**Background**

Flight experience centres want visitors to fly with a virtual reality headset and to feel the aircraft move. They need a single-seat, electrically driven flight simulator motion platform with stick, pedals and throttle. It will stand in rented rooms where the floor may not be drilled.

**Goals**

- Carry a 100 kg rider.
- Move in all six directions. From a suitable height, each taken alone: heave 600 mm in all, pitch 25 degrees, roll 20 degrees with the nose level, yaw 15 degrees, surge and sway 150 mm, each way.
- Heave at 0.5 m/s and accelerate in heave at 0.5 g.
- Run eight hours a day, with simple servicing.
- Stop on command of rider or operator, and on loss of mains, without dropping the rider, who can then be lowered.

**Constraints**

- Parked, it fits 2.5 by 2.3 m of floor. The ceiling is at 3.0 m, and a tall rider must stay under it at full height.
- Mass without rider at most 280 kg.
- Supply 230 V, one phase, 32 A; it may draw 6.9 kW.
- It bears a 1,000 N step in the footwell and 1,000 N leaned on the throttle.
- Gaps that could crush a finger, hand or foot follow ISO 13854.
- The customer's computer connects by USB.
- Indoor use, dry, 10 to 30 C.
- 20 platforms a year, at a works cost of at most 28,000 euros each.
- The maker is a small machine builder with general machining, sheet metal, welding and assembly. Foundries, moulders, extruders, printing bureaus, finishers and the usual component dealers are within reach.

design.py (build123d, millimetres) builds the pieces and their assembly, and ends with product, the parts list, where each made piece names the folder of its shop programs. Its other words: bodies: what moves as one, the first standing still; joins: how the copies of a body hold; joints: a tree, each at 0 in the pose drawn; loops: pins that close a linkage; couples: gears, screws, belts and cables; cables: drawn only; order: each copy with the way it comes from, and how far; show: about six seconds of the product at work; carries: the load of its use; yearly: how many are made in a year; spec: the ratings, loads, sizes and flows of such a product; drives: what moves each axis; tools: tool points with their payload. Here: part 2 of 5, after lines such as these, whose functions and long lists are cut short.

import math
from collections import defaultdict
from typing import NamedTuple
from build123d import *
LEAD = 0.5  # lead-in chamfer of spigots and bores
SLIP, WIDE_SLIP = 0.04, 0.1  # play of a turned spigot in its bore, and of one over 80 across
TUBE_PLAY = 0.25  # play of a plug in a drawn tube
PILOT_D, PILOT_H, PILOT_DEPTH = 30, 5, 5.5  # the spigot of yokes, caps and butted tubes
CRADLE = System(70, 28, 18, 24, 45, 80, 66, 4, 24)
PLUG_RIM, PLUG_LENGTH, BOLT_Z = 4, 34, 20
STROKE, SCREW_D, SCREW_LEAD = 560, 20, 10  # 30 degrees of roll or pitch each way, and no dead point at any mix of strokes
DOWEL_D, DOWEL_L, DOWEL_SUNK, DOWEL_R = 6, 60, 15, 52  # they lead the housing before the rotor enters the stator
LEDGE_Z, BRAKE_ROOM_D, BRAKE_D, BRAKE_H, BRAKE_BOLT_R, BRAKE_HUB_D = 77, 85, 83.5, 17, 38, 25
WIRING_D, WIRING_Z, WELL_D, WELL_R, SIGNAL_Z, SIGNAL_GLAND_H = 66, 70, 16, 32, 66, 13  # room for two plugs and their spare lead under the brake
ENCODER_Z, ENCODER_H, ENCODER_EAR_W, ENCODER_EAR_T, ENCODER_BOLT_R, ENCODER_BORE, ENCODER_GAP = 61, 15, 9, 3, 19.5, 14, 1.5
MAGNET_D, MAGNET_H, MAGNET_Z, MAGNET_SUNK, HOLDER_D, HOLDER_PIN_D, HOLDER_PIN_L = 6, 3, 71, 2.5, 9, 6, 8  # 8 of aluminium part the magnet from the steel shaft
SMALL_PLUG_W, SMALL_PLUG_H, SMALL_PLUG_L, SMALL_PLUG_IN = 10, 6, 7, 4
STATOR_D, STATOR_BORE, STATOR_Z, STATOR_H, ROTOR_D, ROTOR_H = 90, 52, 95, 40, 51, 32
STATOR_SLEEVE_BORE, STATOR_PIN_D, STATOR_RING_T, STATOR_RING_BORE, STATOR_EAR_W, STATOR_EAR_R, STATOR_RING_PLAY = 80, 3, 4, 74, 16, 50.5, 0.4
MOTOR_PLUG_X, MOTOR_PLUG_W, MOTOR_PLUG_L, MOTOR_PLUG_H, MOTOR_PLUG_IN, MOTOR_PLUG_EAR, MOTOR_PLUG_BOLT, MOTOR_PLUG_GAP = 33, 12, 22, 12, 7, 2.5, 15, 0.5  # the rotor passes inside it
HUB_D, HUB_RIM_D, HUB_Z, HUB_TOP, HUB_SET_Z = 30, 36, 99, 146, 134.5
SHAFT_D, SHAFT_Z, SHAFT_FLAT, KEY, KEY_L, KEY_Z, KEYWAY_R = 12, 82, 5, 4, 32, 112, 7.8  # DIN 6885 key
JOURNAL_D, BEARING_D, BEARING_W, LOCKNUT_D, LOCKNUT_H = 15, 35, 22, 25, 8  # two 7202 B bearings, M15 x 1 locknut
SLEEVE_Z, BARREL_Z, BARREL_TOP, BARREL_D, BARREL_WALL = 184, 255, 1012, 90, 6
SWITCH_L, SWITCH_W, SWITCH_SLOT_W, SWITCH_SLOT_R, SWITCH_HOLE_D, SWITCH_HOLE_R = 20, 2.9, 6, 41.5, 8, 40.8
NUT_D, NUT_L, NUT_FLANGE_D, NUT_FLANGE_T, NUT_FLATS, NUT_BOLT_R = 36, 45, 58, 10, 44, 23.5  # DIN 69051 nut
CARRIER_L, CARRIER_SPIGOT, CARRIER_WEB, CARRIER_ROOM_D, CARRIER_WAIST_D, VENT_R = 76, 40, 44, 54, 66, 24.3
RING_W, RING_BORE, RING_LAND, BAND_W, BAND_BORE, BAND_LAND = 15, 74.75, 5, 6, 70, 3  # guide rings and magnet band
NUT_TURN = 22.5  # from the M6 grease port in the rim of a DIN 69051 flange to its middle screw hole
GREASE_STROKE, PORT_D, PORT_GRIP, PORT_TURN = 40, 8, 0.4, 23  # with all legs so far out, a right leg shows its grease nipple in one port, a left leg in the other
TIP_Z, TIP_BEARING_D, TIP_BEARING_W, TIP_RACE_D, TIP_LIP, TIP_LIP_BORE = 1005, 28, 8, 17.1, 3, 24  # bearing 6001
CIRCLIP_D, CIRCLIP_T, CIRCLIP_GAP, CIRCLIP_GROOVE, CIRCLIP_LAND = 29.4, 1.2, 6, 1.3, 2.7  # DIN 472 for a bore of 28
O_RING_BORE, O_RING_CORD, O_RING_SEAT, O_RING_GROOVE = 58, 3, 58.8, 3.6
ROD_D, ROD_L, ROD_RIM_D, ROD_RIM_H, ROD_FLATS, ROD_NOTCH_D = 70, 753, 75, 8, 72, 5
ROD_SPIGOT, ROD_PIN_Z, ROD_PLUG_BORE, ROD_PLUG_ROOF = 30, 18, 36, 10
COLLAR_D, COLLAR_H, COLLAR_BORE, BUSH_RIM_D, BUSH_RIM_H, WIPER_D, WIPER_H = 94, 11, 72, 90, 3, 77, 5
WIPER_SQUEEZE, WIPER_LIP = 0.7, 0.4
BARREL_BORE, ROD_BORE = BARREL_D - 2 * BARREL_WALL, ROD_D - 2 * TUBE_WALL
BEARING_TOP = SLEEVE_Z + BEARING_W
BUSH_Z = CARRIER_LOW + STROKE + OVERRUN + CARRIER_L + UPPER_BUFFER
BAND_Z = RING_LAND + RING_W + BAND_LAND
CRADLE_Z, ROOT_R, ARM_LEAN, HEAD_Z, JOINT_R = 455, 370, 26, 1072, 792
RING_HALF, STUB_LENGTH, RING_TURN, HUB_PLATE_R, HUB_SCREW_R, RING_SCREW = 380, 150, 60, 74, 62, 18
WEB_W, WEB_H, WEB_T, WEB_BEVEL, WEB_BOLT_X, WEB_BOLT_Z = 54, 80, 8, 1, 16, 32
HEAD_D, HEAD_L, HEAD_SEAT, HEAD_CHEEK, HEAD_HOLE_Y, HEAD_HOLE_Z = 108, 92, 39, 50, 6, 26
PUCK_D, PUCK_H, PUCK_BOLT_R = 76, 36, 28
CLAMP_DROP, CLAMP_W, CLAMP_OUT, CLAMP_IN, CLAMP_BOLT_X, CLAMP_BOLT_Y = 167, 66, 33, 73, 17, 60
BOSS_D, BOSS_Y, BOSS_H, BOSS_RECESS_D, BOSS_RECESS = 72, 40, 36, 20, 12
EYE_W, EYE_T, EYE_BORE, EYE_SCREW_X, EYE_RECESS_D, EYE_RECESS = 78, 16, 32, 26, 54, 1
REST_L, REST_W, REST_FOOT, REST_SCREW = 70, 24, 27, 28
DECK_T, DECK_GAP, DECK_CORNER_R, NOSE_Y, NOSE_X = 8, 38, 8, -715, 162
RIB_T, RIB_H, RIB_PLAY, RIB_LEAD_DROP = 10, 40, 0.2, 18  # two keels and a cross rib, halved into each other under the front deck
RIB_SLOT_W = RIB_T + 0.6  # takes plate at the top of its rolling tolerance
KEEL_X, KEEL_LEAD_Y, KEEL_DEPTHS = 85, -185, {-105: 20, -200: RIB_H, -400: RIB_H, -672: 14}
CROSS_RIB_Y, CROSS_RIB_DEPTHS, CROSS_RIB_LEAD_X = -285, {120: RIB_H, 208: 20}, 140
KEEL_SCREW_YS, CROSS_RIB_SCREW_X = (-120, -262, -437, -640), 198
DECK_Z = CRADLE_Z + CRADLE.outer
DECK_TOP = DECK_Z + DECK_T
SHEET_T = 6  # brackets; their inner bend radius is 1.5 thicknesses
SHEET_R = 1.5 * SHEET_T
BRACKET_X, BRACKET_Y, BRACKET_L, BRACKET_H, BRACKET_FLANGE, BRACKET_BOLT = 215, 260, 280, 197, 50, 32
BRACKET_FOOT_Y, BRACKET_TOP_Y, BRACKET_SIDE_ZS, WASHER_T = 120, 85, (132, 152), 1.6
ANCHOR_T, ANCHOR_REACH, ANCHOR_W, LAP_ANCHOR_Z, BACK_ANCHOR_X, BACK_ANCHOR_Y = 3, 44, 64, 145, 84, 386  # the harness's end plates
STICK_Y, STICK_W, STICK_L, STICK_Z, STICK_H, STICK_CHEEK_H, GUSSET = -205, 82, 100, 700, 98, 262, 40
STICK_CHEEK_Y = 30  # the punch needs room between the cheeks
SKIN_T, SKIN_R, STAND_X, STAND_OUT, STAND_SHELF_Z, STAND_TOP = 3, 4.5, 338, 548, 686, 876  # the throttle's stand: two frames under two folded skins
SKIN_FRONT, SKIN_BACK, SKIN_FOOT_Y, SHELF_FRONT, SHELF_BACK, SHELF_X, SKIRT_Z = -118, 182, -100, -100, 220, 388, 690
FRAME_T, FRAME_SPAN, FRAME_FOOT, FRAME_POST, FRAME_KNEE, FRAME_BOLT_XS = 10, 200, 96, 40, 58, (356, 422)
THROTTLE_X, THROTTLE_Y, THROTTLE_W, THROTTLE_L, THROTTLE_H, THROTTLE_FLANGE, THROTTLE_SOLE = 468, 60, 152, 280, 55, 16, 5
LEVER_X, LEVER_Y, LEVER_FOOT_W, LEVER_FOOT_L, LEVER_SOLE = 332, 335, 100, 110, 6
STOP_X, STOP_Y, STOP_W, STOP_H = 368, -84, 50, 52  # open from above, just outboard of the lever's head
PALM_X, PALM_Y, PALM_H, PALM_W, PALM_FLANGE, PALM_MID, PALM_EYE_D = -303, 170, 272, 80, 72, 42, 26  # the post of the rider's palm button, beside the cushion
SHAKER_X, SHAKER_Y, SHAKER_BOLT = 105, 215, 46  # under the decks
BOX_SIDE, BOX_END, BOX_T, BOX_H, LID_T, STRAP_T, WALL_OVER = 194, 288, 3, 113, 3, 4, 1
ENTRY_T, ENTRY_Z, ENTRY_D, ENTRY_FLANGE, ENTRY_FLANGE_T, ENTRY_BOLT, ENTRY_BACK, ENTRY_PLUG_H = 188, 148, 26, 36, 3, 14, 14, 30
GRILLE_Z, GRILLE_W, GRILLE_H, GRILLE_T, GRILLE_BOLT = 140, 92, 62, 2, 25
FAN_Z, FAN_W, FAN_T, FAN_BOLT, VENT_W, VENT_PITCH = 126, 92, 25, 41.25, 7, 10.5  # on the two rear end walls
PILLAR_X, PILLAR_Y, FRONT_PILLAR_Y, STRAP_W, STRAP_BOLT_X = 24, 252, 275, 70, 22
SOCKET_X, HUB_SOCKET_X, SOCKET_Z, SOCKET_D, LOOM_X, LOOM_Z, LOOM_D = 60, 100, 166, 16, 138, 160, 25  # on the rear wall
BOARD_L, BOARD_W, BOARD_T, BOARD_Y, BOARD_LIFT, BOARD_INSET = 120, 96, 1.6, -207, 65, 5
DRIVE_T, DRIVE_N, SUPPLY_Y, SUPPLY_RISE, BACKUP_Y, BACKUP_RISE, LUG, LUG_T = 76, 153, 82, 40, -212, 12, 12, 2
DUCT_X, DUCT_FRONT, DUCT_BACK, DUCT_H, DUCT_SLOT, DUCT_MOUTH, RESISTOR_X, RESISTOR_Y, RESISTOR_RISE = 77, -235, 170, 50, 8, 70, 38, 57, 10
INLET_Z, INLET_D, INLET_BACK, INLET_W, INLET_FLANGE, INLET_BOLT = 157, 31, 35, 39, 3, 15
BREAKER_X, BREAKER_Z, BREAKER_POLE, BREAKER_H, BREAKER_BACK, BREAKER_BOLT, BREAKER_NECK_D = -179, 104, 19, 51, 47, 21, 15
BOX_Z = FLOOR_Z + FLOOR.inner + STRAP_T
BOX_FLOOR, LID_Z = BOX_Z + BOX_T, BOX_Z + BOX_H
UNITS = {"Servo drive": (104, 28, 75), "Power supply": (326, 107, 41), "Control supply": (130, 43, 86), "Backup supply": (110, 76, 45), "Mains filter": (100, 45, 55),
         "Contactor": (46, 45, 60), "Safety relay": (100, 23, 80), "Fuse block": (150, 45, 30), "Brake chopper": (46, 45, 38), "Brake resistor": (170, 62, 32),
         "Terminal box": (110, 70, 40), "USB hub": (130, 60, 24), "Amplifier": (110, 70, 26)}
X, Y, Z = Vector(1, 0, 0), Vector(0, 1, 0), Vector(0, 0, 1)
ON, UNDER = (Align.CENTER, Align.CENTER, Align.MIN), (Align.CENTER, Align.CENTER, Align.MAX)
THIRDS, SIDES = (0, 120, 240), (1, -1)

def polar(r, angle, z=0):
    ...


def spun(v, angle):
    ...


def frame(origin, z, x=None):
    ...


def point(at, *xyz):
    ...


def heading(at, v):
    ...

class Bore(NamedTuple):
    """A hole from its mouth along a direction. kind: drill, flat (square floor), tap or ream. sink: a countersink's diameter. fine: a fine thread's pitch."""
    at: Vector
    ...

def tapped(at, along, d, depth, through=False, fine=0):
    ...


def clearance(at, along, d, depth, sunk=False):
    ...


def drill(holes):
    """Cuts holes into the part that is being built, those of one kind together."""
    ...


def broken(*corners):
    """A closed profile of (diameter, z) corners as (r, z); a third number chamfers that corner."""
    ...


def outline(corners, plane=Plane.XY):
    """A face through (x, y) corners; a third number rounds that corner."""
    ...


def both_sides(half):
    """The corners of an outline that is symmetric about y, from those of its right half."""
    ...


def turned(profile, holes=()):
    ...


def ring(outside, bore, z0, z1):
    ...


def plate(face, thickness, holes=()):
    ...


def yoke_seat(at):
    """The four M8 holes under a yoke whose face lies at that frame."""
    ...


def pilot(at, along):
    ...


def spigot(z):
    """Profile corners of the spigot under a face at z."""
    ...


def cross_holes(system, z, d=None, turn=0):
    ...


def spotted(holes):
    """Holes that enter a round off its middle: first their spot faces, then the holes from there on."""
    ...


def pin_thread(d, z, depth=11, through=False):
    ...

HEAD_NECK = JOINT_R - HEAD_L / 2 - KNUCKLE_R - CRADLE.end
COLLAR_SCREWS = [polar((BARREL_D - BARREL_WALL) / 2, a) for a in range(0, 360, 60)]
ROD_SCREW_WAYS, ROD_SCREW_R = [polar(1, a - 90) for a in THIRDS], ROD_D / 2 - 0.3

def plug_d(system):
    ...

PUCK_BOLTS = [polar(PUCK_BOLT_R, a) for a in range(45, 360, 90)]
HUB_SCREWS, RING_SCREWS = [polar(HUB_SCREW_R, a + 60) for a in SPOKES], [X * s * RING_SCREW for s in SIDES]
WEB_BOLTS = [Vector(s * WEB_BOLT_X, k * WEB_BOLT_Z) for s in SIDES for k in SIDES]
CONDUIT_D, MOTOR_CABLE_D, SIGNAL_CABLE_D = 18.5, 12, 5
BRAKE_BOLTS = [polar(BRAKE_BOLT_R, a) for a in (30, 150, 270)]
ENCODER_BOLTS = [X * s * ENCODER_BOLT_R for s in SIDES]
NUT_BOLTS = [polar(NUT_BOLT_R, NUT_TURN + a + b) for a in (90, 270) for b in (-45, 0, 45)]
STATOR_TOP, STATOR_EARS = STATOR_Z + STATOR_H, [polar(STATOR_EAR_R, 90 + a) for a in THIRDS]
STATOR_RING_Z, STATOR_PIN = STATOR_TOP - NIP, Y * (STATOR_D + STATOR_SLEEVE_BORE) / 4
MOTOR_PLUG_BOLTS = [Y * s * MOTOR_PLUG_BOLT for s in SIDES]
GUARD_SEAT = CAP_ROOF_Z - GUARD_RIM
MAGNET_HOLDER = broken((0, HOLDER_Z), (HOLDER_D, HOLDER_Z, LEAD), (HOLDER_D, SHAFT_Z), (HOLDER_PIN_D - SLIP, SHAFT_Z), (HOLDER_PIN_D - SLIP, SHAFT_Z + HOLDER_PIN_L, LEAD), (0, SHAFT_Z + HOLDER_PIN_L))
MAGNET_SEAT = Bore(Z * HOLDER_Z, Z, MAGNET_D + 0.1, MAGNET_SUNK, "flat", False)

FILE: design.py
def make_magnet_holder():
    return turned(MAGNET_HOLDER, [MAGNET_SEAT])


CARRIER_D, ROD_SPIGOT_D = BARREL_BORE - 1.2, ROD_BORE - TUBE_PLAY
RING_ZS = (RING_LAND, CARRIER_L - RING_LAND - RING_W)
CARRIER_GROOVES = [(RING_BORE, RING_ZS[0], RING_ZS[0] + RING_W), (BAND_BORE, BAND_Z, BAND_Z + BAND_W),
                   (CARRIER_WAIST_D, BAND_Z + BAND_W + BAND_LAND, RING_ZS[1] - RING_LAND), (RING_BORE, RING_ZS[1], RING_ZS[1] + RING_W)]
NUT_CARRIER = broken(
    (NUT_D, 0, LEAD), (CARRIER_D, 0, LEAD), *[c for d, z0, z1 in CARRIER_GROOVES for c in ((CARRIER_D, z0), (d, z0), (d, z1), (CARRIER_D, z1))], (CARRIER_D, CARRIER_L, LEAD),
    (ROD_SPIGOT_D, CARRIER_L), (ROD_SPIGOT_D, CARRIER_L + CARRIER_SPIGOT, 1), (CARRIER_ROOM_D, CARRIER_L + CARRIER_SPIGOT, LEAD), (CARRIER_ROOM_D, CARRIER_WEB), (NUT_D, CARRIER_WEB))
NUT_CARRIER_HOLES = [*[tapped(p, Z, 6, 12) for p in NUT_BOLTS], *[Bore(polar(s * VENT_R, NUT_TURN), Z, 5, CARRIER_WEB) for s in SIDES],
                     pin_thread(ROD_SPIGOT_D, CARRIER_L + ROD_PIN_Z, (ROD_SPIGOT_D - CARRIER_ROOM_D) / 2 + 0.5, True)]


def make_nut_carrier():
    return turned(NUT_CARRIER, NUT_CARRIER_HOLES)


TIP_TOP = TIP_Z + TIP_BEARING_W
TIP_GUIDE_LOW, TIP_GUIDE_TOP = TIP_Z - TIP_LIP, TIP_TOP + CIRCLIP_GROOVE + CIRCLIP_LAND
TIP_GUIDE_D, TIP_SEAT_D, O_RING_Z = ROD_BORE - 0.5, TIP_BEARING_D - 0.05, (TIP_GUIDE_LOW + TIP_GUIDE_TOP) / 2
TIP_GROOVE = (O_RING_SEAT, O_RING_Z - O_RING_GROOVE / 2, O_RING_Z + O_RING_GROOVE / 2)
TIP_CLIP_GROOVE = (CIRCLIP_D, TIP_TOP, TIP_TOP + CIRCLIP_GROOVE)
TIP_GUIDE = broken((TIP_LIP_BORE, TIP_GUIDE_LOW), (TIP_GUIDE_D, TIP_GUIDE_LOW, 1), (TIP_GUIDE_D, TIP_GROOVE[1]), TIP_GROOVE[:2], TIP_GROOVE[::2], (TIP_GUIDE_D, TIP_GROOVE[2]),
                   (TIP_GUIDE_D, TIP_GUIDE_TOP, 1), (TIP_SEAT_D, TIP_GUIDE_TOP, LEAD), (TIP_SEAT_D, TIP_Z), (TIP_LIP_BORE, TIP_Z))
TIP_GUIDE_HOLES = [Bore(polar(23, a, TIP_GUIDE_TOP), -Z, 8, TIP_GUIDE_TOP - TIP_GUIDE_LOW) for a in THIRDS]


def make_tip_guide():
    """Its greased O-ring centres it in the rod, and keeps it from turning with the screw."""
    with BuildPart() as part:
        revolve(outline(TIP_GUIDE, Plane.XZ), Axis.Z)
        with Locations(Z * TIP_TOP):
            Cylinder(CIRCLIP_D / 2, CIRCLIP_GROOVE, align=ON, mode=Mode.SUBTRACT)
        drill(TIP_GUIDE_HOLES)
    return part.part


def make_circlip():
    with BuildPart() as part:
        with BuildSketch():
            Circle(CIRCLIP_D / 2)
            Circle(TIP_LIP_BORE / 2, mode=Mode.SUBTRACT)
            Rectangle(CIRCLIP_D, CIRCLIP_GAP, align=(Align.MIN, Align.CENTER), mode=Mode.SUBTRACT)
        extrude(amount=CIRCLIP_T)
    return part.part


ROD_BUSH = broken((ROD_D + 0.3, BUSH_Z, LEAD), (BARREL_BORE - 0.1, BUSH_Z, 1), (BARREL_BORE - 0.1, BARREL_TOP), (BUSH_RIM_D - 0.2, BARREL_TOP),
                  (BUSH_RIM_D - 0.2, BARREL_TOP + BUSH_RIM_H), (ROD_D + 0.3, BARREL_TOP + BUSH_RIM_H, LEAD))
ROD_BUSH_HOLES = [Bore(p + Z * (BARREL_TOP + BUSH_RIM_H), -Z, 3.2, BUSH_RIM_H) for p in COLLAR_SCREWS]


def make_rod_bush():
    return turned(ROD_BUSH, ROD_BUSH_HOLES)


WIPER_Z, COLLAR_TOP = BARREL_TOP + BUSH_RIM_H, BARREL_TOP + COLLAR_H
COLLAR = broken((BUSH_RIM_D, BARREL_TOP + 0.3, LEAD), (COLLAR_D, BARREL_TOP + 0.3, LEAD), (COLLAR_D, COLLAR_TOP, 1), (COLLAR_BORE, COLLAR_TOP, LEAD),
                (COLLAR_BORE, WIPER_Z + WIPER_H - WIPER_SQUEEZE), (WIPER_D, WIPER_Z + WIPER_H - WIPER_SQUEEZE), (WIPER_D, WIPER_Z), (BUSH_RIM_D, WIPER_Z))
COLLAR_HOLES = [clearance(p + Z * COLLAR_TOP, -Z, 3, COLLAR_TOP - WIPER_Z) for p in COLLAR_SCREWS]


def make_collar():
    return turned(COLLAR, COLLAR_HOLES)


ROD_PLUG = broken((0, -ROD_PLUG_ROOF), (ROD_PLUG_BORE, -ROD_PLUG_ROOF), (ROD_PLUG_BORE, -ROD_SPIGOT, LEAD), (ROD_SPIGOT_D, -ROD_SPIGOT, 1), (ROD_SPIGOT_D, 0), (ROD_RIM_D, 0, LEAD), (ROD_RIM_D, ROD_RIM_H, LEAD),
                  (PILOT_D, ROD_RIM_H, LEAD), (PILOT_D, ROD_RIM_H - PILOT_DEPTH), (0, ROD_RIM_H - PILOT_DEPTH))
ROD_PLUG_HOLES = [*yoke_seat(Pos(0, 0, ROD_RIM_H) * Rot(0, 0, 90)), tapped((0, 0, ROD_RIM_H - PILOT_DEPTH), -Z, 12, ROD_PLUG_ROOF + ROD_RIM_H - PILOT_DEPTH, True, 1.5),
                  *[tapped(w * ROD_SPIGOT_D / 2 - Z * ROD_PIN_Z, -w, 4, 9) for w in ROD_SCREW_WAYS]]
ROD_NOTCHES = [Y * s * (ROD_D + ROD_NOTCH_D) / 2 for s in SIDES]


def make_rod_plug():
    """Screwed in dry, so that collar, wiper and bush come off over the rod's end."""
    with BuildPart() as part:
        revolve(outline(ROD_PLUG, Plane.XZ), Axis.Z)
        Box(2 * ROD_RIM_D, ROD_FLATS, 4 * ROD_SPIGOT, mode=Mode.INTERSECT)  # spanner flats
        with Locations(*ROD_NOTCHES):
            Cylinder(ROD_NOTCH_D / 2, ROD_RIM_H, align=ON, mode=Mode.SUBTRACT)
        drill(ROD_PLUG_HOLES)
    return part.part


# ---- Bought parts of a leg
SHAFT_TIP = [tapped((0, 0, TIP_TOP - 0.2), -Z, 8, 15)]
NIPPLE = frame((0, NUT_FLANGE_D / 2, -NUT_FLANGE_T / 2), Y)
NUT_PORT = [tapped(NIPPLE.position, -Y, 6, 8)]
THREAD_Z = SLEEVE_Z - LOCKNUT_H - 4


def make_ball_screw():
    steps = [(13.5, HUB_TOP, THREAD_Z), (JOURNAL_D, THREAD_Z, BEARING_TOP), (SCREW_D, BEARING_TOP, TIP_Z)]
    corners = [(SHAFT_D - 0.02, SHAFT_Z, 1.5), (SHAFT_D - 0.02, HUB_TOP), *[(d, z) for d, *ends in steps for z in ends], (SHAFT_D, TIP_Z), (SHAFT_D, SHAFT_TIP[0].at.Z, LEAD)]
    with BuildPart() as part:
        revolve(outline(broken((0, SHAFT_Z), *corners, (0, SHAFT_TIP[0].at.Z)), Plane.XZ), Axis.Z)
        with Locations((SHAFT_FLAT + SHAFT_D / 2, 0, SHAFT_Z)):
            Box(SHAFT_D, SHAFT_D, LEDGE_Z + BRAKE_H + 2 - SHAFT_Z, align=ON, mode=Mode.SUBTRACT)
        with Locations((KEYWAY_R - 0.3 - KEY / 2, 0, KEY_Z)):
            Box(KEY, KEY, KEY_L, align=ON, mode=Mode.SUBTRACT)
        drill([*SHAFT_TIP, Bore(Z * SHAFT_Z, Z, HOLDER_PIN_D, HOLDER_PIN_L + 1)])
    return part.part


def make_ball_nut():
    with BuildPart() as part:
        revolve(outline(broken((SCREW_D + 0.1, -NUT_FLANGE_T), (NUT_FLANGE_D, -NUT_FLANGE_T), (NUT_FLANGE_D, 0), (NUT_D - SLIP, 0), (NUT_D - SLIP, NUT_L, LEAD), (SCREW_D + 0.1, NUT_L)), Plane.XZ), Axis.Z)
        Box(NUT_FLATS, 2 * NUT_FLANGE_D, 4 * NUT_L, rotation=(0, 0, NUT_TURN), mode=Mode.INTERSECT)
        drill([*[clearance(p - Z * NUT_FLANGE_T, Z, 6, NUT_FLANGE_T) for p in NUT_BOLTS], *NUT_PORT, Bore(NIPPLE.position, -Y, 3, NUT_FLANGE_D / 2)])
    return part.part


def make_key():
    with BuildPart() as part:
        with Locations((KEYWAY_R - 0.3 - KEY / 2, 0, KEY_Z)):
            Box(KEY, KEY - 0.03, KEY_L, align=ON)
    return part.part


def make_ring(outside, bore, z0, z1):
    return turned(ring(outside, bore, z0, z1))


LOCK_Z, LOCK_SCREW_L = SLEEVE_Z - LOCKNUT_H / 2 - 0.5, 5
LOCKNUT_HOLES = [tapped((LOCKNUT_D / 2, 0, LOCK_Z), -X, 4, (LOCKNUT_D - JOURNAL_D) / 2 + 0.5, True)]


def make_locknut():
    with BuildPart() as part:
        revolve(outline(broken((JOURNAL_D, SLEEVE_Z - LOCKNUT_H), (LOCKNUT_D, SLEEVE_Z - LOCKNUT_H), (LOCKNUT_D, SLEEVE_Z, 2), (JOURNAL_D, SLEEVE_Z)), Plane.XZ), Axis.Z)
        with Locations((0, 0, SLEEVE_Z - LOCKNUT_H)), PolarLocations(LOCKNUT_D / 2, 4, 45):
            Box(3, 4, LOCKNUT_H, align=ON, mode=Mode.SUBTRACT)
        drill(LOCKNUT_HOLES)
    return part.part


BRAKE_TOP = LEDGE_Z + BRAKE_H
BRAKE_SEAT, DISC_D, DISC_Z, DISC_T = BRAKE_TOP - 6, 64, BRAKE_TOP - 6, 3


ENCODER_SOCKET = frame((3, -(PILOT_D + SMALL_PLUG_W) / 2, WIRING_Z + SMALL_PLUG_H / 2), X, Y)  # z points out of a socket's mouth
BRAKE_SOCKET = frame(polar(22, 220, LEDGE_Z - SMALL_PLUG_H / 2), polar(1, 310), polar(1, 40))


def keyed(width, height):
    """The nose of a plug: one corner is cut off, so that it fits one way only."""
    x, y, key = width / 2, height / 2, min(width, height) / 3
    return outline([(-x, -y), (x, -y), (x, y - key), (x - key, y), (-x, y)])


def small_socket(at):
    """Adds a socket to the part that is being built."""
    with Locations(at):
        Box(SMALL_PLUG_W + 1, SMALL_PLUG_H, SMALL_PLUG_L, align=UNDER)
    extrude(at * keyed(SMALL_PLUG_W - 2, SMALL_PLUG_H - 2), -SMALL_PLUG_IN, mode=Mode.SUBTRACT)


def make_small_plug():
    with BuildPart() as part:
        Box(SMALL_PLUG_W, SMALL_PLUG_H - 1, SMALL_PLUG_L, align=ON)
        extrude(keyed(SMALL_PLUG_W - 2, SMALL_PLUG_H - 2), -SMALL_PLUG_IN)
    return part.part


def make_brake():
    rim, bore, slot = BRAKE_D - SLIP, BRAKE_HUB_D + 0.2, (DISC_Z - 0.1, DISC_Z + DISC_T + 0.1)
    profile = broken((bore, LEDGE_Z), (rim, LEDGE_Z, LEAD), (rim, BRAKE_TOP), (bore, BRAKE_TOP), (bore, slot[1]), (DISC_D + 1, slot[1]), (DISC_D + 1, slot[0]), (bore, slot[0]))
    with BuildPart() as part:
        revolve(outline(profile, Plane.XZ), Axis.Z)
        drill([h for p in BRAKE_BOLTS for h in (Bore(p + Z * BRAKE_TOP, -Z, 9, BRAKE_TOP - BRAKE_SEAT), clearance(p + Z * BRAKE_TOP, -Z, 4, BRAKE_H))])
        small_socket(BRAKE_SOCKET)
    return part.part


def make_brake_hub():
    with BuildPart() as part:
        with Locations((0, 0, SHAFT_Z)):
            Cylinder(BRAKE_HUB_D / 2, BRAKE_H - 4, align=ON)
        with Locations((0, 0, DISC_Z)):  # friction disc
            Cylinder(DISC_D / 2, DISC_T, align=ON)
        with BuildSketch(Plane.XY.offset(SHAFT_Z)):
            Circle(SHAFT_D / 2 + 0.02)
            with Locations((SHAFT_FLAT + 0.04 + SHAFT_D / 2, 0)):
                Rectangle(SHAFT_D, SHAFT_D, mode=Mode.SUBTRACT)
        extrude(amount=BRAKE_H, mode=Mode.SUBTRACT)
        with Locations((0, 0, SHAFT_Z + BRAKE_H - 4)):  # lead-in over bore and flat
            Cone(SHAFT_FLAT - 0.2, SHAFT_D / 2 + 0.8, 2, align=UNDER, mode=Mode.SUBTRACT)
    return part.part


def make_encoder():
    """Its steel can stands round and over the magnet, and screens it from the brake's coil."""
    top = ENCODER_Z + ENCODER_H
    face = MAGNET_Z - ENCODER_GAP
    with BuildPart() as part:
        with BuildSketch(Plane.XY.offset(WIRING_Z)):
            SlotCenterToCenter(2 * ENCODER_BOLT_R, ENCODER_EAR_W)
        extrude(amount=ENCODER_EAR_T)
        revolve(outline(broken((0, ENCODER_Z), (PILOT_D - 0.1, ENCODER_Z, LEAD), (PILOT_D - 0.1, top), (0, top)), Plane.XZ), Axis.Z)
        small_socket(ENCODER_SOCKET)
        drill([Bore(Z * top, -Z, ENCODER_BORE, top - face), *[clearance(p + Z * (WIRING_Z + ENCODER_EAR_T), -Z, 3, ENCODER_EAR_T, True) for p in ENCODER_BOLTS]])
    return part.part


def make_stator():
    """Its potted windings lie back from the ends of its sleeve."""
    outside = STATOR_D - 0.06
    profile = broken((STATOR_BORE, STATOR_Z + 1), (STATOR_SLEEVE_BORE, STATOR_Z + 1), (STATOR_SLEEVE_BORE, STATOR_Z), (outside, STATOR_Z, 0.3),
                     (outside, STATOR_TOP), (STATOR_SLEEVE_BORE, STATOR_TOP), (STATOR_SLEEVE_BORE, STATOR_TOP - 1), (STATOR_BORE, STATOR_TOP - 1))
    with BuildPart() as part:
        revolve(outline(profile, Plane.XZ), Axis.Z)
        with Locations(STATOR_PIN + Z * STATOR_TOP):
            Cylinder(STATOR_PIN_D / 2, STATOR_RING_T - 0.5, align=ON)
    return part.part


def make_magnet():
    return turned(broken((0, 0), (MAGNET_D, 0, 0.15), (MAGNET_D, MAGNET_H, 0.15), (0, MAGNET_H)))


def make_dowel():
    return turned(broken((0, 0), (DOWEL_D, 0, DOWEL_D / 10), (DOWEL_D, DOWEL_L, DOWEL_D / 10), (0, DOWEL_L)))


def make_limit_switch():
    with BuildPart() as part:
        Box(SWITCH_W, SWITCH_W, SWITCH_L, align=(Align.CENTER, Align.MIN, Align.CENTER))
    return part.part


MOTOR_PLUG, MOTOR_SOCKET = Pos(MOTOR_PLUG_X, 0, STATOR_RING_Z + STATOR_RING_T), Pos(MOTOR_PLUG_X, 0, GUARD_SEAT)
MOTOR_SOCKET_H = GUARD_SEAT - STATOR_TOP - STATOR_RING_T - MOTOR_PLUG_H - MOTOR_PLUG_GAP
SWITCH_PLUG, SWITCH_PLUG_W, SWITCH_PLUG_L, SWITCH_PLUG_H = Pos(-MOTOR_PLUG_X, 0, GUARD_SEAT), 8, 12, 24


def motor_plug_shell(height):
    """Adds a shell with two ears to the part that is being built; a negative height hangs down."""
    with BuildSketch() as ears:
        SlotCenterToCenter(2 * MOTOR_PLUG_BOLT, 8, rotation=90)
    with BuildSketch() as shell:
        RectangleRounded(MOTOR_PLUG_W, MOTOR_PLUG_L, 1)
    extrude(ears.sketch, math.copysign(MOTOR_PLUG_EAR, height))
    extrude(shell.sketch, height)
    drill([clearance(p, Z * math.copysign(1, height), 3, MOTOR_PLUG_EAR) for p in MOTOR_PLUG_BOLTS])


def make_motor_plug():
    """The dowels lead it into its socket as the housing closes, and it parts as the housing is drawn off."""
    with BuildPart() as part:
        motor_plug_shell(MOTOR_PLUG_H)
        extrude(keyed(MOTOR_PLUG_W - 4, MOTOR_PLUG_L - 4), MOTOR_PLUG_H + MOTOR_PLUG_IN)
        chamfer(part.edges().group_by(Axis.Z)[-1], 1)
    return part.part


def make_motor_socket():
    with BuildPart() as part:
        motor_plug_shell(-MOTOR_SOCKET_H)
        extrude(Pos(0, 0, -MOTOR_SOCKET_H) * keyed(MOTOR_PLUG_W - 3.4, MOTOR_PLUG_L - 3.4), MOTOR_PLUG_IN, mode=Mode.SUBTRACT)
    return part.part


def make_switch_plug():
    """Socket and plug, mated; the plug pulls out toward the cap's open end."""
    with BuildPart() as part:
        Box(SWITCH_PLUG_W, SWITCH_PLUG_L, SWITCH_PLUG_H / 2, align=UNDER)
        extrude(keyed(SWITCH_PLUG_W - 2, SWITCH_PLUG_L - 2), -SWITCH_PLUG_H)
    return part.part


def make_o_ring():
    with BuildPart() as part:
        Torus((O_RING_BORE + O_RING_CORD) / 2, O_RING_CORD / 2)
    return part.part


def make_grease_nipple():
    return turned(broken((2, -5), (6, -5, LEAD), (6, 0), (8, 0), (8, 3), (6, 3), (2, 1)))


def make_port_plug():
    stem = PORT_D + PORT_GRIP
    return turned(broken((0, -5), (stem, -5, LEAD), (stem, 0), (11, 0), (11, 1, LEAD), (0, 1)))


def make_breather():
    return turned(broken((8.5, -10), (12, -10), (12, 0), (17, 0), (17, 4), (12, 10), (8.5, 10)))


def make_wiper():
    top = WIPER_Z + WIPER_H
    return turned(broken((ROD_D + 2, WIPER_Z), (WIPER_D, WIPER_Z), (WIPER_D, top), (ROD_D - 2 * WIPER_LIP, top), (ROD_D - 2 * WIPER_LIP, top - 1)))


def make_gland(d, flats, bore, height):
    with BuildPart() as part:
        with BuildSketch():
            RegularPolygon(flats / 2, 6, major_radius=False)
        extrude(amount=3.5)
        revolve(outline(broken((0, -8), (d, -8), (d, 0), (flats - 4, 0), (flats - 4, 5.5), (flats + 2, 5.5), (flats + 2, height, min(3, flats / 6)), (0, height)), Plane.XZ), Axis.Z)
        Hole(bore / 2)
    return part.part


FITTING_H, FITTING_GRIP = 25, 12


def make_conduit_fitting(d, flats):
    """Its claws grip the conduit's ribs, and its seal the cable inside."""
    with BuildPart() as part:
        add(make_gland(d, flats, MOTOR_CABLE_D + 0.2, FITTING_H))
        drill([Bore(Z * FITTING_H, -Z, CONDUIT_D + 0.2, FITTING_GRIP)])
    return part.part


def make_nut(flats, d, height, crown=0):
    with BuildPart() as part:
        with BuildSketch():
            RegularPolygon(flats / 2, 6, major_radius=False)
        extrude(amount=height)
        if crown:
            Cylinder(0.45 * flats, height + crown, align=ON)
        Hole(d / 2)
    return part.part


# ======== Cradle
def head_seat(side):
    """The face of a yoke on a head, whose z runs outward along its neck, with y up."""
    normal = polar(1, -90 + side * 45)
    return frame(normal * HEAD_SEAT, normal, normal.cross(Z))


NECK_END = -HEAD_L / 2 - HEAD_NECK
HEAD = broken((0, -HEAD_L / 2), (CRADLE.plug_bore, -HEAD_L / 2), (CRADLE.plug_bore, NECK_END, LEAD), (plug_d(CRADLE), NECK_END, 1), (plug_d(CRADLE), -HEAD_L / 2),
              (HEAD_D, -HEAD_L / 2, 1.5), (HEAD_D, HEAD_L / 2, 1.5), (0, HEAD_L / 2))
HEAD_FLATS = [(polar(1, -90 + s * 45), HEAD_SEAT) for s in SIDES] + [(X * s, HEAD_CHEEK) for s in SIDES]
HEAD_HOLES = [*[h for s in SIDES for h in (pilot(head_seat(s).position, heading(head_seat(s), -Z)), *yoke_seat(head_seat(s)))],
              *[Bore(Vector(s * HEAD_CHEEK, HEAD_HOLE_Y, k * HEAD_HOLE_Z), X * -s, 8, 8, through=False) for s in SIDES for k in SIDES],  # for the pins of the cradle's jig
              *spotted(cross_holes(CRADLE, NECK_END + PLUG_RIM + BOLT_Z, plug_d(CRADLE), 90))]


def make_head():
    with BuildPart() as part:
        revolve(outline(HEAD, Plane.XZ), Axis.Z)
        for normal, distance in HEAD_FLATS:
            split(bisect_by=Plane(normal * distance, z_dir=normal), keep=Keep.BOTTOM)
        drill(HEAD_HOLES)
    return part.part


WEB_CORNERS = [(x, y, 4) for x, y in both_sides([(WEB_W / 2, -WEB_H / 2), (WEB_W / 2, WEB_H / 2)])]
WEB_HOLES = [clearance(p + Z * WEB_T, -Z, 5, WEB_T, True) for p in WEB_BOLTS]


def make_hub_web():
    with BuildPart() as part:
        extrude(outline(WEB_CORNERS), WEB_T)
        chamfer(part.edges().group_by(Axis.Z)[-1], WEB_BEVEL)
        drill(WEB_HOLES)
    return part.part


PUCK = broken((0, -PILOT_H), *spigot(0), (PUCK_D, 0, LEAD), (PUCK_D, PUCK_H, 1), (0, PUCK_H))
PUCK_HOLES = [clearance(p + Z * PUCK_H, -Z, 5, PUCK_H) for p in PUCK_BOLTS]


def make_knuckle_cap():
    return turned(PUCK, PUCK_HOLES)


BOSS_SCREWS = [Vector(s * 27, k * 13, BOSS_H) for s in SIDES for k in SIDES]
BOSS_HOLES = [Bore(Z * BOSS_H, -Z, BOSS_RECESS_D, BOSS_RECESS, "flat", False), *[tapped(p, -Z, 5, 10) for p in BOSS_SCREWS],
              *[clearance((s * CLAMP_BOLT_X, CRADLE.inner, CLAMP_BOLT_Y - BOSS_Y), -Y, 6, 2 * CRADLE.inner) for s in SIDES]]


def boss_face():
    with BuildSketch() as sketch:
        Circle(BOSS_D / 2)
        Rectangle(BOSS_D + 2, 2 * CRADLE.inner, mode=Mode.INTERSECT)
    return sketch.face()


def make_accessory_boss():
    return plate(boss_face(), BOSS_H, BOSS_HOLES)


EYE_HOLES = [Bore(Z * EYE_T, -Z, EYE_BORE, EYE_T + PLUG_LENGTH, "flat", True, EYE_BORE + 4), Bore(Z * EYE_T, -Z, EYE_RECESS_D, EYE_RECESS, "flat", False), pin_thread(plug_d(CRADLE), -BOLT_Z),
             *[tapped((s * EYE_SCREW_X, CRADLE.outer, EYE_T / 2), -Y, 6, 14) for s in SIDES]]

def eye_face():
    with BuildSketch() as sketch:
        with BuildLine():
            Polyline(*both_sides([(EYE_W / 2, 0), (EYE_W / 2, CRADLE.outer)]))
            ThreePointArc((-EYE_W / 2, 0), (0, -EYE_W / 2), (EYE_W / 2, 0))
        make_face()
    return sketch.face()


def make_eye():
    with BuildPart() as part:
        extrude(eye_face(), EYE_T, dir=Z)
        Cylinder(plug_d(CRADLE) / 2, PLUG_LENGTH, align=UNDER)
        chamfer(part.edges().group_by(Axis.Z)[0], 1)
        drill(EYE_HOLES)
    return part.part


REST_HOLES = [tapped((s * REST_SCREW, CRADLE.outer, 0), -Y, 6, CRADLE.outer - REST_FOOT, True) for s in SIDES]


def rest_face():
    with BuildSketch() as sketch:
        add(outline(both_sides([(REST_L / 2, REST_FOOT), (REST_L / 2, CRADLE.outer)])))
        Circle(CRADLE.d / 2, mode=Mode.SUBTRACT)
    return sketch.face()


def make_deck_rest():
    return plate(Pos(0, 0, -REST_W / 2) * rest_face(), REST_W, REST_HOLES)


# ---- Places on the cradle. An arm's frame has -y pointing out along the arm.
ARM_ANGLES = (60, 180, 300)


def on_arm(angle, across, r, z):
    return spun((across, -r, z), angle)


def node_frame(corner, a, b, normal):
    """The frame of the plates at a corner whose tubes run to a and b."""
    return frame(corner, normal, (a - corner).normalized() + (b - corner).normalized())


RING_CORNERS = [on_arm(a, s * RING_HALF, ROOT_R, CRADLE_Z) for a, s in ((60, 1), (180, -1), (180, 1), (300, -1))]
RING_ROOTS = [on_arm(a, 0, ROOT_R, CRADLE_Z) for a in (60, 180, 180, 300)]
RING_FRAMES = [node_frame(c, root, RING_CORNERS[k ^ 1], Z) for k, (c, root) in enumerate(zip(RING_CORNERS, RING_ROOTS))]


def level(origin, along):
    """A frame on a level tube: z along it, y up."""
    return frame(origin, along, Z.cross(along))


EYES = [level(on_arm(s * 60, -s * (STUB_LENGTH - EYE_T), ROOT_R, CRADLE_Z), spun(X * -s, s * 60)) for s in SIDES]
RESTS = [level(on_arm(a, t, ROOT_R, CRADLE_Z), spun(X, a)) for a, t in ((180, 110), (180, -110), (60, 100), (300, -100))]
FRONT_DECK_SCREWS = [point(e, s * EYE_SCREW_X, 0, EYE_T / 2) for e in EYES for s in SIDES] + [p for p in HUB_SCREWS if p.Y < 0]
SIDE_DECK_SCREWS = [point(f, *p) for f in RING_FRAMES for p in RING_SCREWS] + [p for p in HUB_SCREWS if p.Y > 0]
REST_SCREWS = [point(r, *h.at) for r in RESTS for h in REST_HOLES]
STICK = Pos(0, STICK_Y, DECK_TOP)
GUSSETS = [STICK * Pos(0, -STICK_L / 2 - SHEET_T, 0), *[STICK * Pos(s * (STICK_W / 2 + SHEET_T), 0, 0) * Rot(0, 0, s * 90) for s in SIDES]]
GUSSET_BOLT = 22
RUDDER_BOLTS, NOSE_HOLES = [Vector(s * 68, y) for s in SIDES for y in (-700, -600)], [Vector(s * 135, -700) for s in SIDES]
BRACKETS = [Pos(s * BRACKET_X, BRACKET_Y, DECK_TOP) * Rot(0, 0, 90 + s * 90) for s in SIDES]
FRAME_YS = [THROTTLE_Y + s * FRAME_SPAN / 2 for s in SIDES]
FRAME_BOLTS = [Vector(x, y) for x in FRAME_BOLT_XS for y in FRAME_YS]
LEVER = Pos(LEVER_X, LEVER_Y, DECK_TOP)
LEVER_BOLTS = [Vector(s * (LEVER_FOOT_W / 2 - 12), k * (LEVER_FOOT_L / 2 - 12)) for s in SIDES for k in SIDES]
PALM = Pos(PALM_X, PALM_Y, DECK_TOP) * Rot(0, 0, 180)  # x points away from the seat
PALM_STOP, PALM_LEAD = PALM * Pos(PALM_MID, 0, PALM_H), Vector(PALM_X - PALM_MID, PALM_Y)
PALM_BOLTS = [Vector(PALM_MID + s * 18, k * 28) for s in SIDES for k in SIDES]
BACK_ANCHORS = [Pos(s * BACK_ANCHOR_X, BACK_ANCHOR_Y, DECK_TOP) for s in SIDES]
LAP_ANCHORS = [b * frame(Z * LAP_ANCHOR_Z, -X, -Y) for b in BRACKETS]
RIB_SCREWS = [Vector(s * KEEL_X, y) for s in SIDES for y in KEEL_SCREW_YS] + [Vector(s * CROSS_RIB_SCREW_X, CROSS_RIB_Y) for s in SIDES]
SHAKERS = [Pos(s * SHAKER_X, SHAKER_Y, DECK_Z) * Rot(180, 0, 0) for s in SIDES]
SHAKER_BOLTS = [Vector(s * SHAKER_BOLT, k * SHAKER_BOLT) for s in SIDES for k in SIDES]
COCKPIT_UNITS = {name: Pos(x, y, DECK_Z) * Rot(180, 0, 90) for name, x, y in (("Terminal box", 352, 80), ("USB hub", 235, 60), ("Amplifier", 235, 240))}  # under the left deck
LEAD_HOLE_D, STAND_LEADS, SEAT_LEADS, RUDDER_LEAD = 20, Vector(368, -16), Vector(292, 185), Vector(0, -585)  # the holes in decks and ribs pass a moulded USB-A plug
CLIPS = [frame((x, y, DECK_Z), -Z, polar(1, a)) for x, y, a in ((235, -55, 330), (0, -450, 0))]  # their leads run along y


def lug_bolts(name):
    return [X * s * (UNITS[name][0] + LUG) / 2 for s in SIDES]


def deck_holes(screws, threads):
    return [clearance((p.X, p.Y, DECK_T), -Z, d, DECK_T, True) for p, d in screws] + [tapped((p.X, p.Y, DECK_T), -Z, d, DECK_T, True) for p, d in threads]


def deck_opening(p, d):
    return Bore(Vector(p.X, p.Y, DECK_T), -Z, d, DECK_T)


def beside_spoke(side, r):
    """A deck's corner beside the left front spoke: side -1 before it, 1 behind it."""
    p = on_arm(60, side * DECK_GAP, r, 0)
    return (p.X, p.Y, DECK_CORNER_R)


SPOKE_NOOK = DECK_GAP / math.cos(math.pi / 6)
FRONT_DECK = both_sides([(NOSE_X, NOSE_Y, DECK_CORNER_R), (NOSE_X + 4, -620, 30), (222, -450, 30), (292, -340, DECK_CORNER_R), (300, -262, DECK_CORNER_R), (252, -222, DECK_CORNER_R), beside_spoke(-1, 285), (0, -SPOKE_NOOK, DECK_CORNER_R)])
LEFT_DECK = [(*tuple(polar(SPOKE_NOOK, 30))[:2], DECK_CORNER_R), beside_spoke(1, 285), (292, -82, DECK_CORNER_R), (300, -105, DECK_CORNER_R), (402, -122, DECK_CORNER_R), (548, 142, 20), (396, 412, 20),
             (54, 412, DECK_CORNER_R), (54, 296, DECK_CORNER_R), (DECK_GAP, 276, DECK_CORNER_R)]
FRONT_DECK_HOLES = [*deck_holes([(p, 6) for p in FRONT_DECK_SCREWS] + [(p, 5) for p in RIB_SCREWS], [(p, 6) for p in RUDDER_BOLTS + [point(g, 0, -GUSSET_BOLT, 0) for g in GUSSETS]]),
                    *[deck_opening(p, LEAD_HOLE_D) for p in (STICK.position, RUDDER_LEAD)], *[deck_opening(p, DECK_T) for p in NOSE_HOLES]]
SIDE_DECK_HOLES = deck_holes([(p, 6) for p in SIDE_DECK_SCREWS + REST_SCREWS], [
    *[(point(b, BRACKET_BOLT, s * BRACKET_FOOT_Y, 0), 8) for b in BRACKETS for s in SIDES], *[(at.position, 8) for at in BACK_ANCHORS],
    *[(point(LEVER, *p), 6) for p in LEVER_BOLTS], *[(point(PALM, *p), 6) for p in PALM_BOLTS], *[(point(k, *p), 5) for k in SHAKERS for p in SHAKER_BOLTS],
    *[(point(at, *p), 4) for name, at in COCKPIT_UNITS.items() for p in lug_bolts(name)]])
SIDE_DECK_HOLES += [*[deck_opening(p, LEAD_HOLE_D) for p in (STAND_LEADS, SEAT_LEADS, PALM_LEAD)], *[clearance(p, Z, 5, DECK_T, True) for p in FRAME_BOLTS]]
LEFT_DECK_HOLES, RIGHT_DECK_HOLES = [[h for h in SIDE_DECK_HOLES if h.at.X * s > 0] for s in SIDES]


def make_front_deck():
    return plate(outline(FRONT_DECK), DECK_T, FRONT_DECK_HOLES)


def make_left_deck():
    return plate(outline(LEFT_DECK), DECK_T, LEFT_DECK_HOLES)


def make_right_deck():
    return plate(outline([(-x, y, r) for x, y, r in LEFT_DECK]), DECK_T, RIGHT_DECK_HOLES)


def rib_holes(screws, leads):
    """A rib hangs under y = 0, its length along x."""
    return [*[tapped((x, 0, RIB_T / 2), -Y, 5, 10) for x in screws], *[Bore(Vector(x, -RIB_LEAD_DROP, RIB_T), -Z, LEAD_HOLE_D, RIB_T) for x in leads]]


KEEL_HOLES, CROSS_RIB_HOLES = rib_holes(KEEL_SCREW_YS, [KEEL_LEAD_Y]), rib_holes([s * CROSS_RIB_SCREW_X for s in SIDES], [0, CROSS_RIB_LEAD_X])


def make_rib(depths, slots, slot_y, holes):
    """Each slot takes half the depth, on the side that the load squeezes, and is filled by the other rib and gap-filling epoxy."""
    with BuildPart() as part:
        extrude(outline([(min(depths), 0), *[(x, -depths[x], 6) for x in sorted(depths)], (max(depths), 0)]), RIB_T)
        with Locations(*[(x, slot_y) for x in slots]):
            Box(RIB_SLOT_W, RIB_H + RIB_PLAY, RIB_T, align=ON, mode=Mode.SUBTRACT)
        drill(holes)
    return part.part


def make_keel():
    return make_rib(KEEL_DEPTHS, [CROSS_RIB_Y], -RIB_H, KEEL_HOLES)


def make_cross_rib():
    return make_rib({s * x: depth for x, depth in CROSS_RIB_DEPTHS.items() for s in SIDES}, [s * KEEL_X for s in SIDES], 0, CROSS_RIB_HOLES)


def make_grommet(wall):
    bore, flange = LEAD_HOLE_D - 8, LEAD_HOLE_D + 3
    return turned(broken((bore, -2), (flange, -2, 1), (flange, 0), (LEAD_HOLE_D, 0), (LEAD_HOLE_D, wall), (flange, wall), (flange, wall + 2, 1), (bore, wall + 2)))


CLIP_DROP = 4.25


def make_cable_clip():
    with BuildPart() as part:
        Box(20, 16, 2 * CLIP_DROP, align=ON)
        with Locations((0, 0, CLIP_DROP)):
            Box(16, 16, 5.5, mode=Mode.SUBTRACT)
    return part.part


# ======== Folded sheet
def folded(path, t=SHEET_T, r=SHEET_R, plane=Plane.XZ):
    """The section of a sheet whose outside runs along square corners, with the metal on the right of the way."""
    spots = [Vector(p) for p in path]
    rights = [spun((b - a).normalized(), -90) for a, b in zip(spots, spots[1:])]
    shifts = [rights[0], *[a + b for a, b in zip(rights, rights[1:])], rights[-1]]
    side = lambda depth, radius: [(*tuple(p + v * depth)[:2], *([radius] if 0 < k < len(spots) - 1 else [])) for k, (p, v) in enumerate(zip(spots, shifts))]
    return outline(side(0, r + t) + side(t, r)[::-1], plane)


BRACKET_HOLES = [clearance((BRACKET_BOLT, s * y, z), -Z, 8, SHEET_T) for s in SIDES for y, z in ((BRACKET_FOOT_Y, SHEET_T), (BRACKET_TOP_Y, BRACKET_H))]
BRACKET_SIDE_BOLTS = [Vector(0, s * BRACKET_FOOT_Y, z) for s in SIDES for z in BRACKET_SIDE_ZS]  # for a seat that is fixed at its sides
BRACKET_HOLES += [clearance(Z * LAP_ANCHOR_Z, X, 8, SHEET_T), *[tapped(p, X, 8, SHEET_T, True) for p in BRACKET_SIDE_BOLTS]]


def make_seat_bracket():
    with BuildPart() as part:
        extrude(folded([(BRACKET_FLANGE, 0), (0, 0), (0, BRACKET_H), (BRACKET_FLANGE, BRACKET_H)]), BRACKET_L / 2, both=True)
        for s in SIDES:
            extrude(outline([(s * 16, 40, 12), (s * 110, 40, 12), (s * 70, BRACKET_H - 40, 12), (s * 16, BRACKET_H - 40, 12)], Plane.YZ), SHEET_T, mode=Mode.SUBTRACT)
        drill(BRACKET_HOLES)
    return part.part


STICK_SCREWS = [Vector(s * STICK_W / 2, y, STICK_Z - DECK_TOP + z) for s in SIDES for y in (-10, 16) for z in (18, 50)]
STICK_SPARES = [frame((s * (STICK_W / 2 + SHEET_T), -10, STICK_Z - DECK_TOP - 50), X * s) for s in SIDES]  # for a lower stick
STICK_MOUNT_HOLES = [*[tapped(at.position, heading(at, -Z), 5, SHEET_T, True) for at in STICK_SPARES],
                     *[clearance(p + X * math.copysign(SHEET_T, p.X), X * -math.copysign(1, p.X), 5, SHEET_T) for p in STICK_SCREWS],
                     *[tapped(point(STICK.inverse() * g, 0, 0, GUSSET_BOLT), heading(g, Y), 6, SHEET_T, True) for g in GUSSETS]]


def make_stick_mount():
    x, y = STICK_W / 2 + SHEET_T, STICK_L / 2
    with BuildPart() as part:
        extrude(folded([(x, STICK_CHEEK_Y), (x, -y - SHEET_T), (-x, -y - SHEET_T), (-x, STICK_CHEEK_Y)], plane=Plane.XY), STICK_CHEEK_H)
        extrude(outline([(-2 * y, STICK_Z - DECK_TOP), (-24, STICK_Z - DECK_TOP, 4), (-24, 2 * STICK_CHEEK_H), (-2 * y, 2 * STICK_CHEEK_H)], Plane.YZ), 2 * x, both=True, mode=Mode.SUBTRACT)
        drill(STICK_MOUNT_HOLES)
    return part.part


# ---- The throttle's stand, drawn in its place
FRAME_IN, FRAME_OUT, FRAME_LEDGE, FRAME_TOP = STAND_X + SKIN_T, STAND_OUT - SKIN_T, STAND_SHELF_Z - SKIN_T, STAND_TOP - SKIN_T
POST_X = FRAME_OUT - FRAME_POST
SKIN_SCREWS = [frame((STAND_X, 0, z), -X) for z in (540, 650)] + [Pos(375, 0, STAND_SHELF_Z)]  # on each frame
SKIRT_SCREWS, SHELF_SCREWS = [frame((STAND_OUT, 0, z), X) for z in (715, 835)], [Pos(x, 0, STAND_TOP) for x in (420, 520)]
FRAME_HOLES = [*[tapped((x, 0, DECK_TOP), Z, 5, 14) for x in FRAME_BOLT_XS],
               *[tapped(point(at, 0, 0, -SKIN_T), heading(at, -Z), d, 2 * d + 1) for screws, d in ((SKIN_SCREWS + SKIRT_SCREWS, 4), (SHELF_SCREWS, 3)) for at in screws]]


def make_stand_frame():
    """Takes a rider's weight on the throttle straight down to the deck."""
    heel, knee, nook = FRAME_IN + FRAME_FOOT, FRAME_LEDGE - FRAME_KNEE, SKIN_R + 1.5
    rim = [(FRAME_IN, DECK_TOP), (heel, DECK_TOP), (heel + 14, knee, 30), (FRAME_OUT, knee + 28, 12), (FRAME_OUT, FRAME_TOP, nook), (SHELF_X + 12, FRAME_TOP),
           (SHELF_X + 12, FRAME_TOP - 18, 6), (POST_X, FRAME_TOP - FRAME_POST, 16), (POST_X, FRAME_LEDGE, 1), (FRAME_IN, FRAME_LEDGE, nook)]
    window = [(FRAME_IN + 22, DECK_TOP + 26, 12), (heel - 22, DECK_TOP + 26, 12), (heel - 8, FRAME_LEDGE - 30, 12), (FRAME_IN + 22, FRAME_LEDGE - 30, 12)]
    with BuildPart() as part:
        extrude(outline(rim, Plane.XZ), FRAME_T / 2, both=True)
        extrude(outline(window, Plane.XZ), FRAME_T, both=True, mode=Mode.SUBTRACT)
        drill(FRAME_HOLES)
    return part.part


def skin_holes(screws, d=4, sunk=False):
    return [clearance(at.position + Y * y, heading(at, -Z), d, SKIN_T, sunk) for at in screws for y in FRAME_YS]


STOP, THROTTLE = Pos(STOP_X, STOP_Y, STAND_SHELF_Z), Pos(THROTTLE_X, THROTTLE_Y, STAND_TOP)
STOP_BOLTS = [Y * s * 17 for s in SIDES]
THROTTLE_BOLTS = [Vector(s * 58, k * (THROTTLE_L + THROTTLE_FLANGE) / 2) for s in SIDES for k in SIDES]
THROTTLE_LEAD = Vector(POST_X - 20, min(FRAME_YS) + 24)
STAND_HOLES = [*skin_holes(SKIN_SCREWS), *[clearance(point(STOP, *p), -Z, 5, SKIN_T) for p in STOP_BOLTS], Bore(STOP.position, -Z, 14, SKIN_T), Bore(THROTTLE_LEAD + Z * STAND_SHELF_Z, -Z, LEAD_HOLE_D, SKIN_T),
               *[Bore(Vector(STAND_X, y, z), X, d, SKIN_T) for y, z, d in ((-72, 560, 34), (-76, 620, 28), (0, 555, 30), (0, 635, 30), (60, 590, 64), (120, 555, 30), (120, 635, 30))]]
SHELF_HOLES = [*skin_holes(SKIRT_SCREWS), *skin_holes(SHELF_SCREWS, 3, True), *[clearance(point(THROTTLE, *p), -Z, 5, SKIN_T) for p in THROTTLE_BOLTS], Bore(THROTTLE_LEAD + Z * STAND_TOP, -Z, LEAD_HOLE_D, SKIN_T),
               *[Bore(Vector(STAND_OUT, THROTTLE_Y + s * y, z), -X, d, SKIN_T) for s in SIDES for y, z, d in ((130, 745, 36), (126, 800, 28), (48, 745, 60), (48, 820, 44))]]


def make_throttle_stand():
    with BuildPart() as part:
        extrude(folded([(STAND_X, DECK_TOP), (STAND_X, STAND_SHELF_Z), (FRAME_OUT - 1, STAND_SHELF_Z)], SKIN_T, SKIN_R, Plane.XZ.offset(-SKIN_FRONT)), SKIN_BACK - SKIN_FRONT, dir=Y)
        extrude(outline([(SKIN_FOOT_Y, DECK_TOP), (SKIN_FRONT, FRAME_LEDGE - 30), (SKIN_FRONT, DECK_TOP)], Plane.YZ.offset(STAND_X)), SKIN_T, dir=X, mode=Mode.SUBTRACT)
        with Locations(*[(FRAME_OUT, y, FRAME_LEDGE) for y in FRAME_YS]):  # slots for the frames' posts
            Box(2 * FRAME_POST + 4, FRAME_T + 1, SKIN_T, align=ON, mode=Mode.SUBTRACT)
        drill(STAND_HOLES)
    return part.part


def make_throttle_shelf():
    with BuildPart() as part:
        extrude(folded([(SHELF_X, STAND_TOP), (STAND_OUT, STAND_TOP), (STAND_OUT, SKIRT_Z)], SKIN_T, SKIN_R, Plane.XZ.offset(-SHELF_FRONT)), SHELF_BACK - SHELF_FRONT, dir=Y)
        drill(SHELF_HOLES)
    return part.part


PALM_HOLES = [*[clearance(p + Z * SHEET_T, -Z, 6, SHEET_T) for p in PALM_BOLTS], *[clearance(p + Vector(PALM_MID, 0, PALM_H), -Z, 5, SHEET_T) for p in STOP_BOLTS],
              *[Bore(Vector(PALM_MID, 0, z), -Z, d, SHEET_T) for z, d in ((SHEET_T, PALM_EYE_D), (PALM_H, 14))]]


def make_stop_post():
    """Its foot stands round the grommet of the button's lead."""
    with BuildPart() as part:
        extrude(folded([(PALM_FLANGE, 0), (0, 0), (0, PALM_H), (PALM_FLANGE, PALM_H)]), PALM_W / 2, both=True)
        drill(PALM_HOLES)
    return part.part


# ======== Control box
def box_corners(inset=0, r=None):
    half = (2 * (BOX_SIDE - inset) - (BOX_END - inset)) / math.sqrt(3)
    return [(*tuple(spun((s * half, inset - BOX_END), a))[:2], *([r] if r else [])) for a in THIRDS for s in (-1, 1)]


def on_wall(angle, along, z, out=BOX_SIDE):
    """A frame on the box's wall that faces that way, z pointing out and y up."""
    return frame(polar(out, angle, z) + polar(along, angle + 90), polar(1, angle), polar(1, angle + 90))


LONG_WALLS, FRONT_WALL, FAN_WALLS = (330, 90, 210), on_wall(270, 0, GRILLE_Z, BOX_END), [on_wall(a, 0, FAN_Z, BOX_END) for a in (30, 150)]
ENTRIES = {(a, s): on_wall(a, s * ENTRY_T, ENTRY_Z) for a in LONG_WALLS for s in SIDES}
INLET, LOOM, SOCKETS = on_wall(90, 0, INLET_Z), on_wall(90, -LOOM_X, LOOM_Z), [on_wall(90, -x, SOCKET_Z) for x in (-SOCKET_X, SOCKET_X, HUB_SOCKET_X)]
BREAKER, BREAKER_POLES = on_wall(90, -BREAKER_X, BREAKER_Z), [X * s * BREAKER_POLE / 2 for s in SIDES]
BREAKER_BOLTS = [p + Y * s * BREAKER_BOLT for p in BREAKER_POLES for s in SIDES]
FAN_BOLTS, GRILLE_BOLTS, ENTRY_BOLTS, INLET_BOLTS = [[Vector(s * half, k * half) for s in SIDES for k in SIDES] for half in (FAN_BOLT, GRILLE_BOLT, ENTRY_BOLT, INLET_BOLT)]
PILLARS = [spun((s * PILLAR_X, -PILLAR_Y if a else -FRONT_PILLAR_Y), a) for a in THIRDS for s in SIDES]
BOARD_BOLTS = [Vector(s * (BOARD_L / 2 - BOARD_INSET), k * (BOARD_W / 2 - BOARD_INSET)) for s in SIDES for k in SIDES]
BOARD = Pos(0, BOARD_Y, BOX_FLOOR + BOARD_LIFT) * Rot(0, 0, 90)
BOARD_PLUGS = {"right fan": (-40, 41), "computer": (-8, 41), "supply": (38, 41), "safety relay": (50, 0), "left fan": (-40, -41), "drives": (8, -14),
               "cockpit": (14, -41), "operator": (36, -41), "backup": (-54, -10)}
EARTH, BOND, LID_EARTH, RESISTOR_LEAD = Vector(0, DRIVE_N, BOX_FLOOR), Vector(200, 85, BOX_FLOOR), Vector(190, 100, LID_Z), Vector(55, -56, BOX_Z)
UNIT_PLACES = {
    "Servo drive": [frame(polar(DRIVE_N, a, BOX_FLOOR) + polar(s * DRIVE_T, a + 90), Z, polar(s, a + 90)) for a in LONG_WALLS for s in SIDES],
    "Fuse block": [Pos(0, 0, BOX_FLOOR)],
    "Mains filter": [Pos(-24, -49.5, BOX_FLOOR)],
    "Control supply": [Pos(0, -95.5, BOX_FLOOR)],
    "Safety relay": [Pos(0, -130.5, BOX_FLOOR)],
    "Contactor": [Pos(-112, -8, BOX_FLOOR) * Rot(0, 0, 90)]}
STACKS = {"Power supply": Pos(0, SUPPLY_Y, BOX_FLOOR), "Brake chopper": Pos(112, -8, BOX_FLOOR) * Rot(0, 0, 90)}  # two of each, one over the other on spacers
BACKUP = Pos(0, BACKUP_Y, BOX_FLOOR + BACKUP_RISE) * Rot(0, 0, 90)
DUCT_FLOOR = BOX_Z - DUCT_H
DUCT_POSTS = [Vector(60, -215), Vector(-60, -215), Vector(0, 142)]
RESISTORS = [Pos(s * RESISTOR_X, RESISTOR_Y, DUCT_FLOOR + RESISTOR_RISE) * Rot(0, 0, 90) for s in SIDES]


def wall_hole(at, d, spot=(0, 0)):
    return Bore(point(at, *tuple(spot)[:2], 0), heading(at, -Z), d, BOX_T)
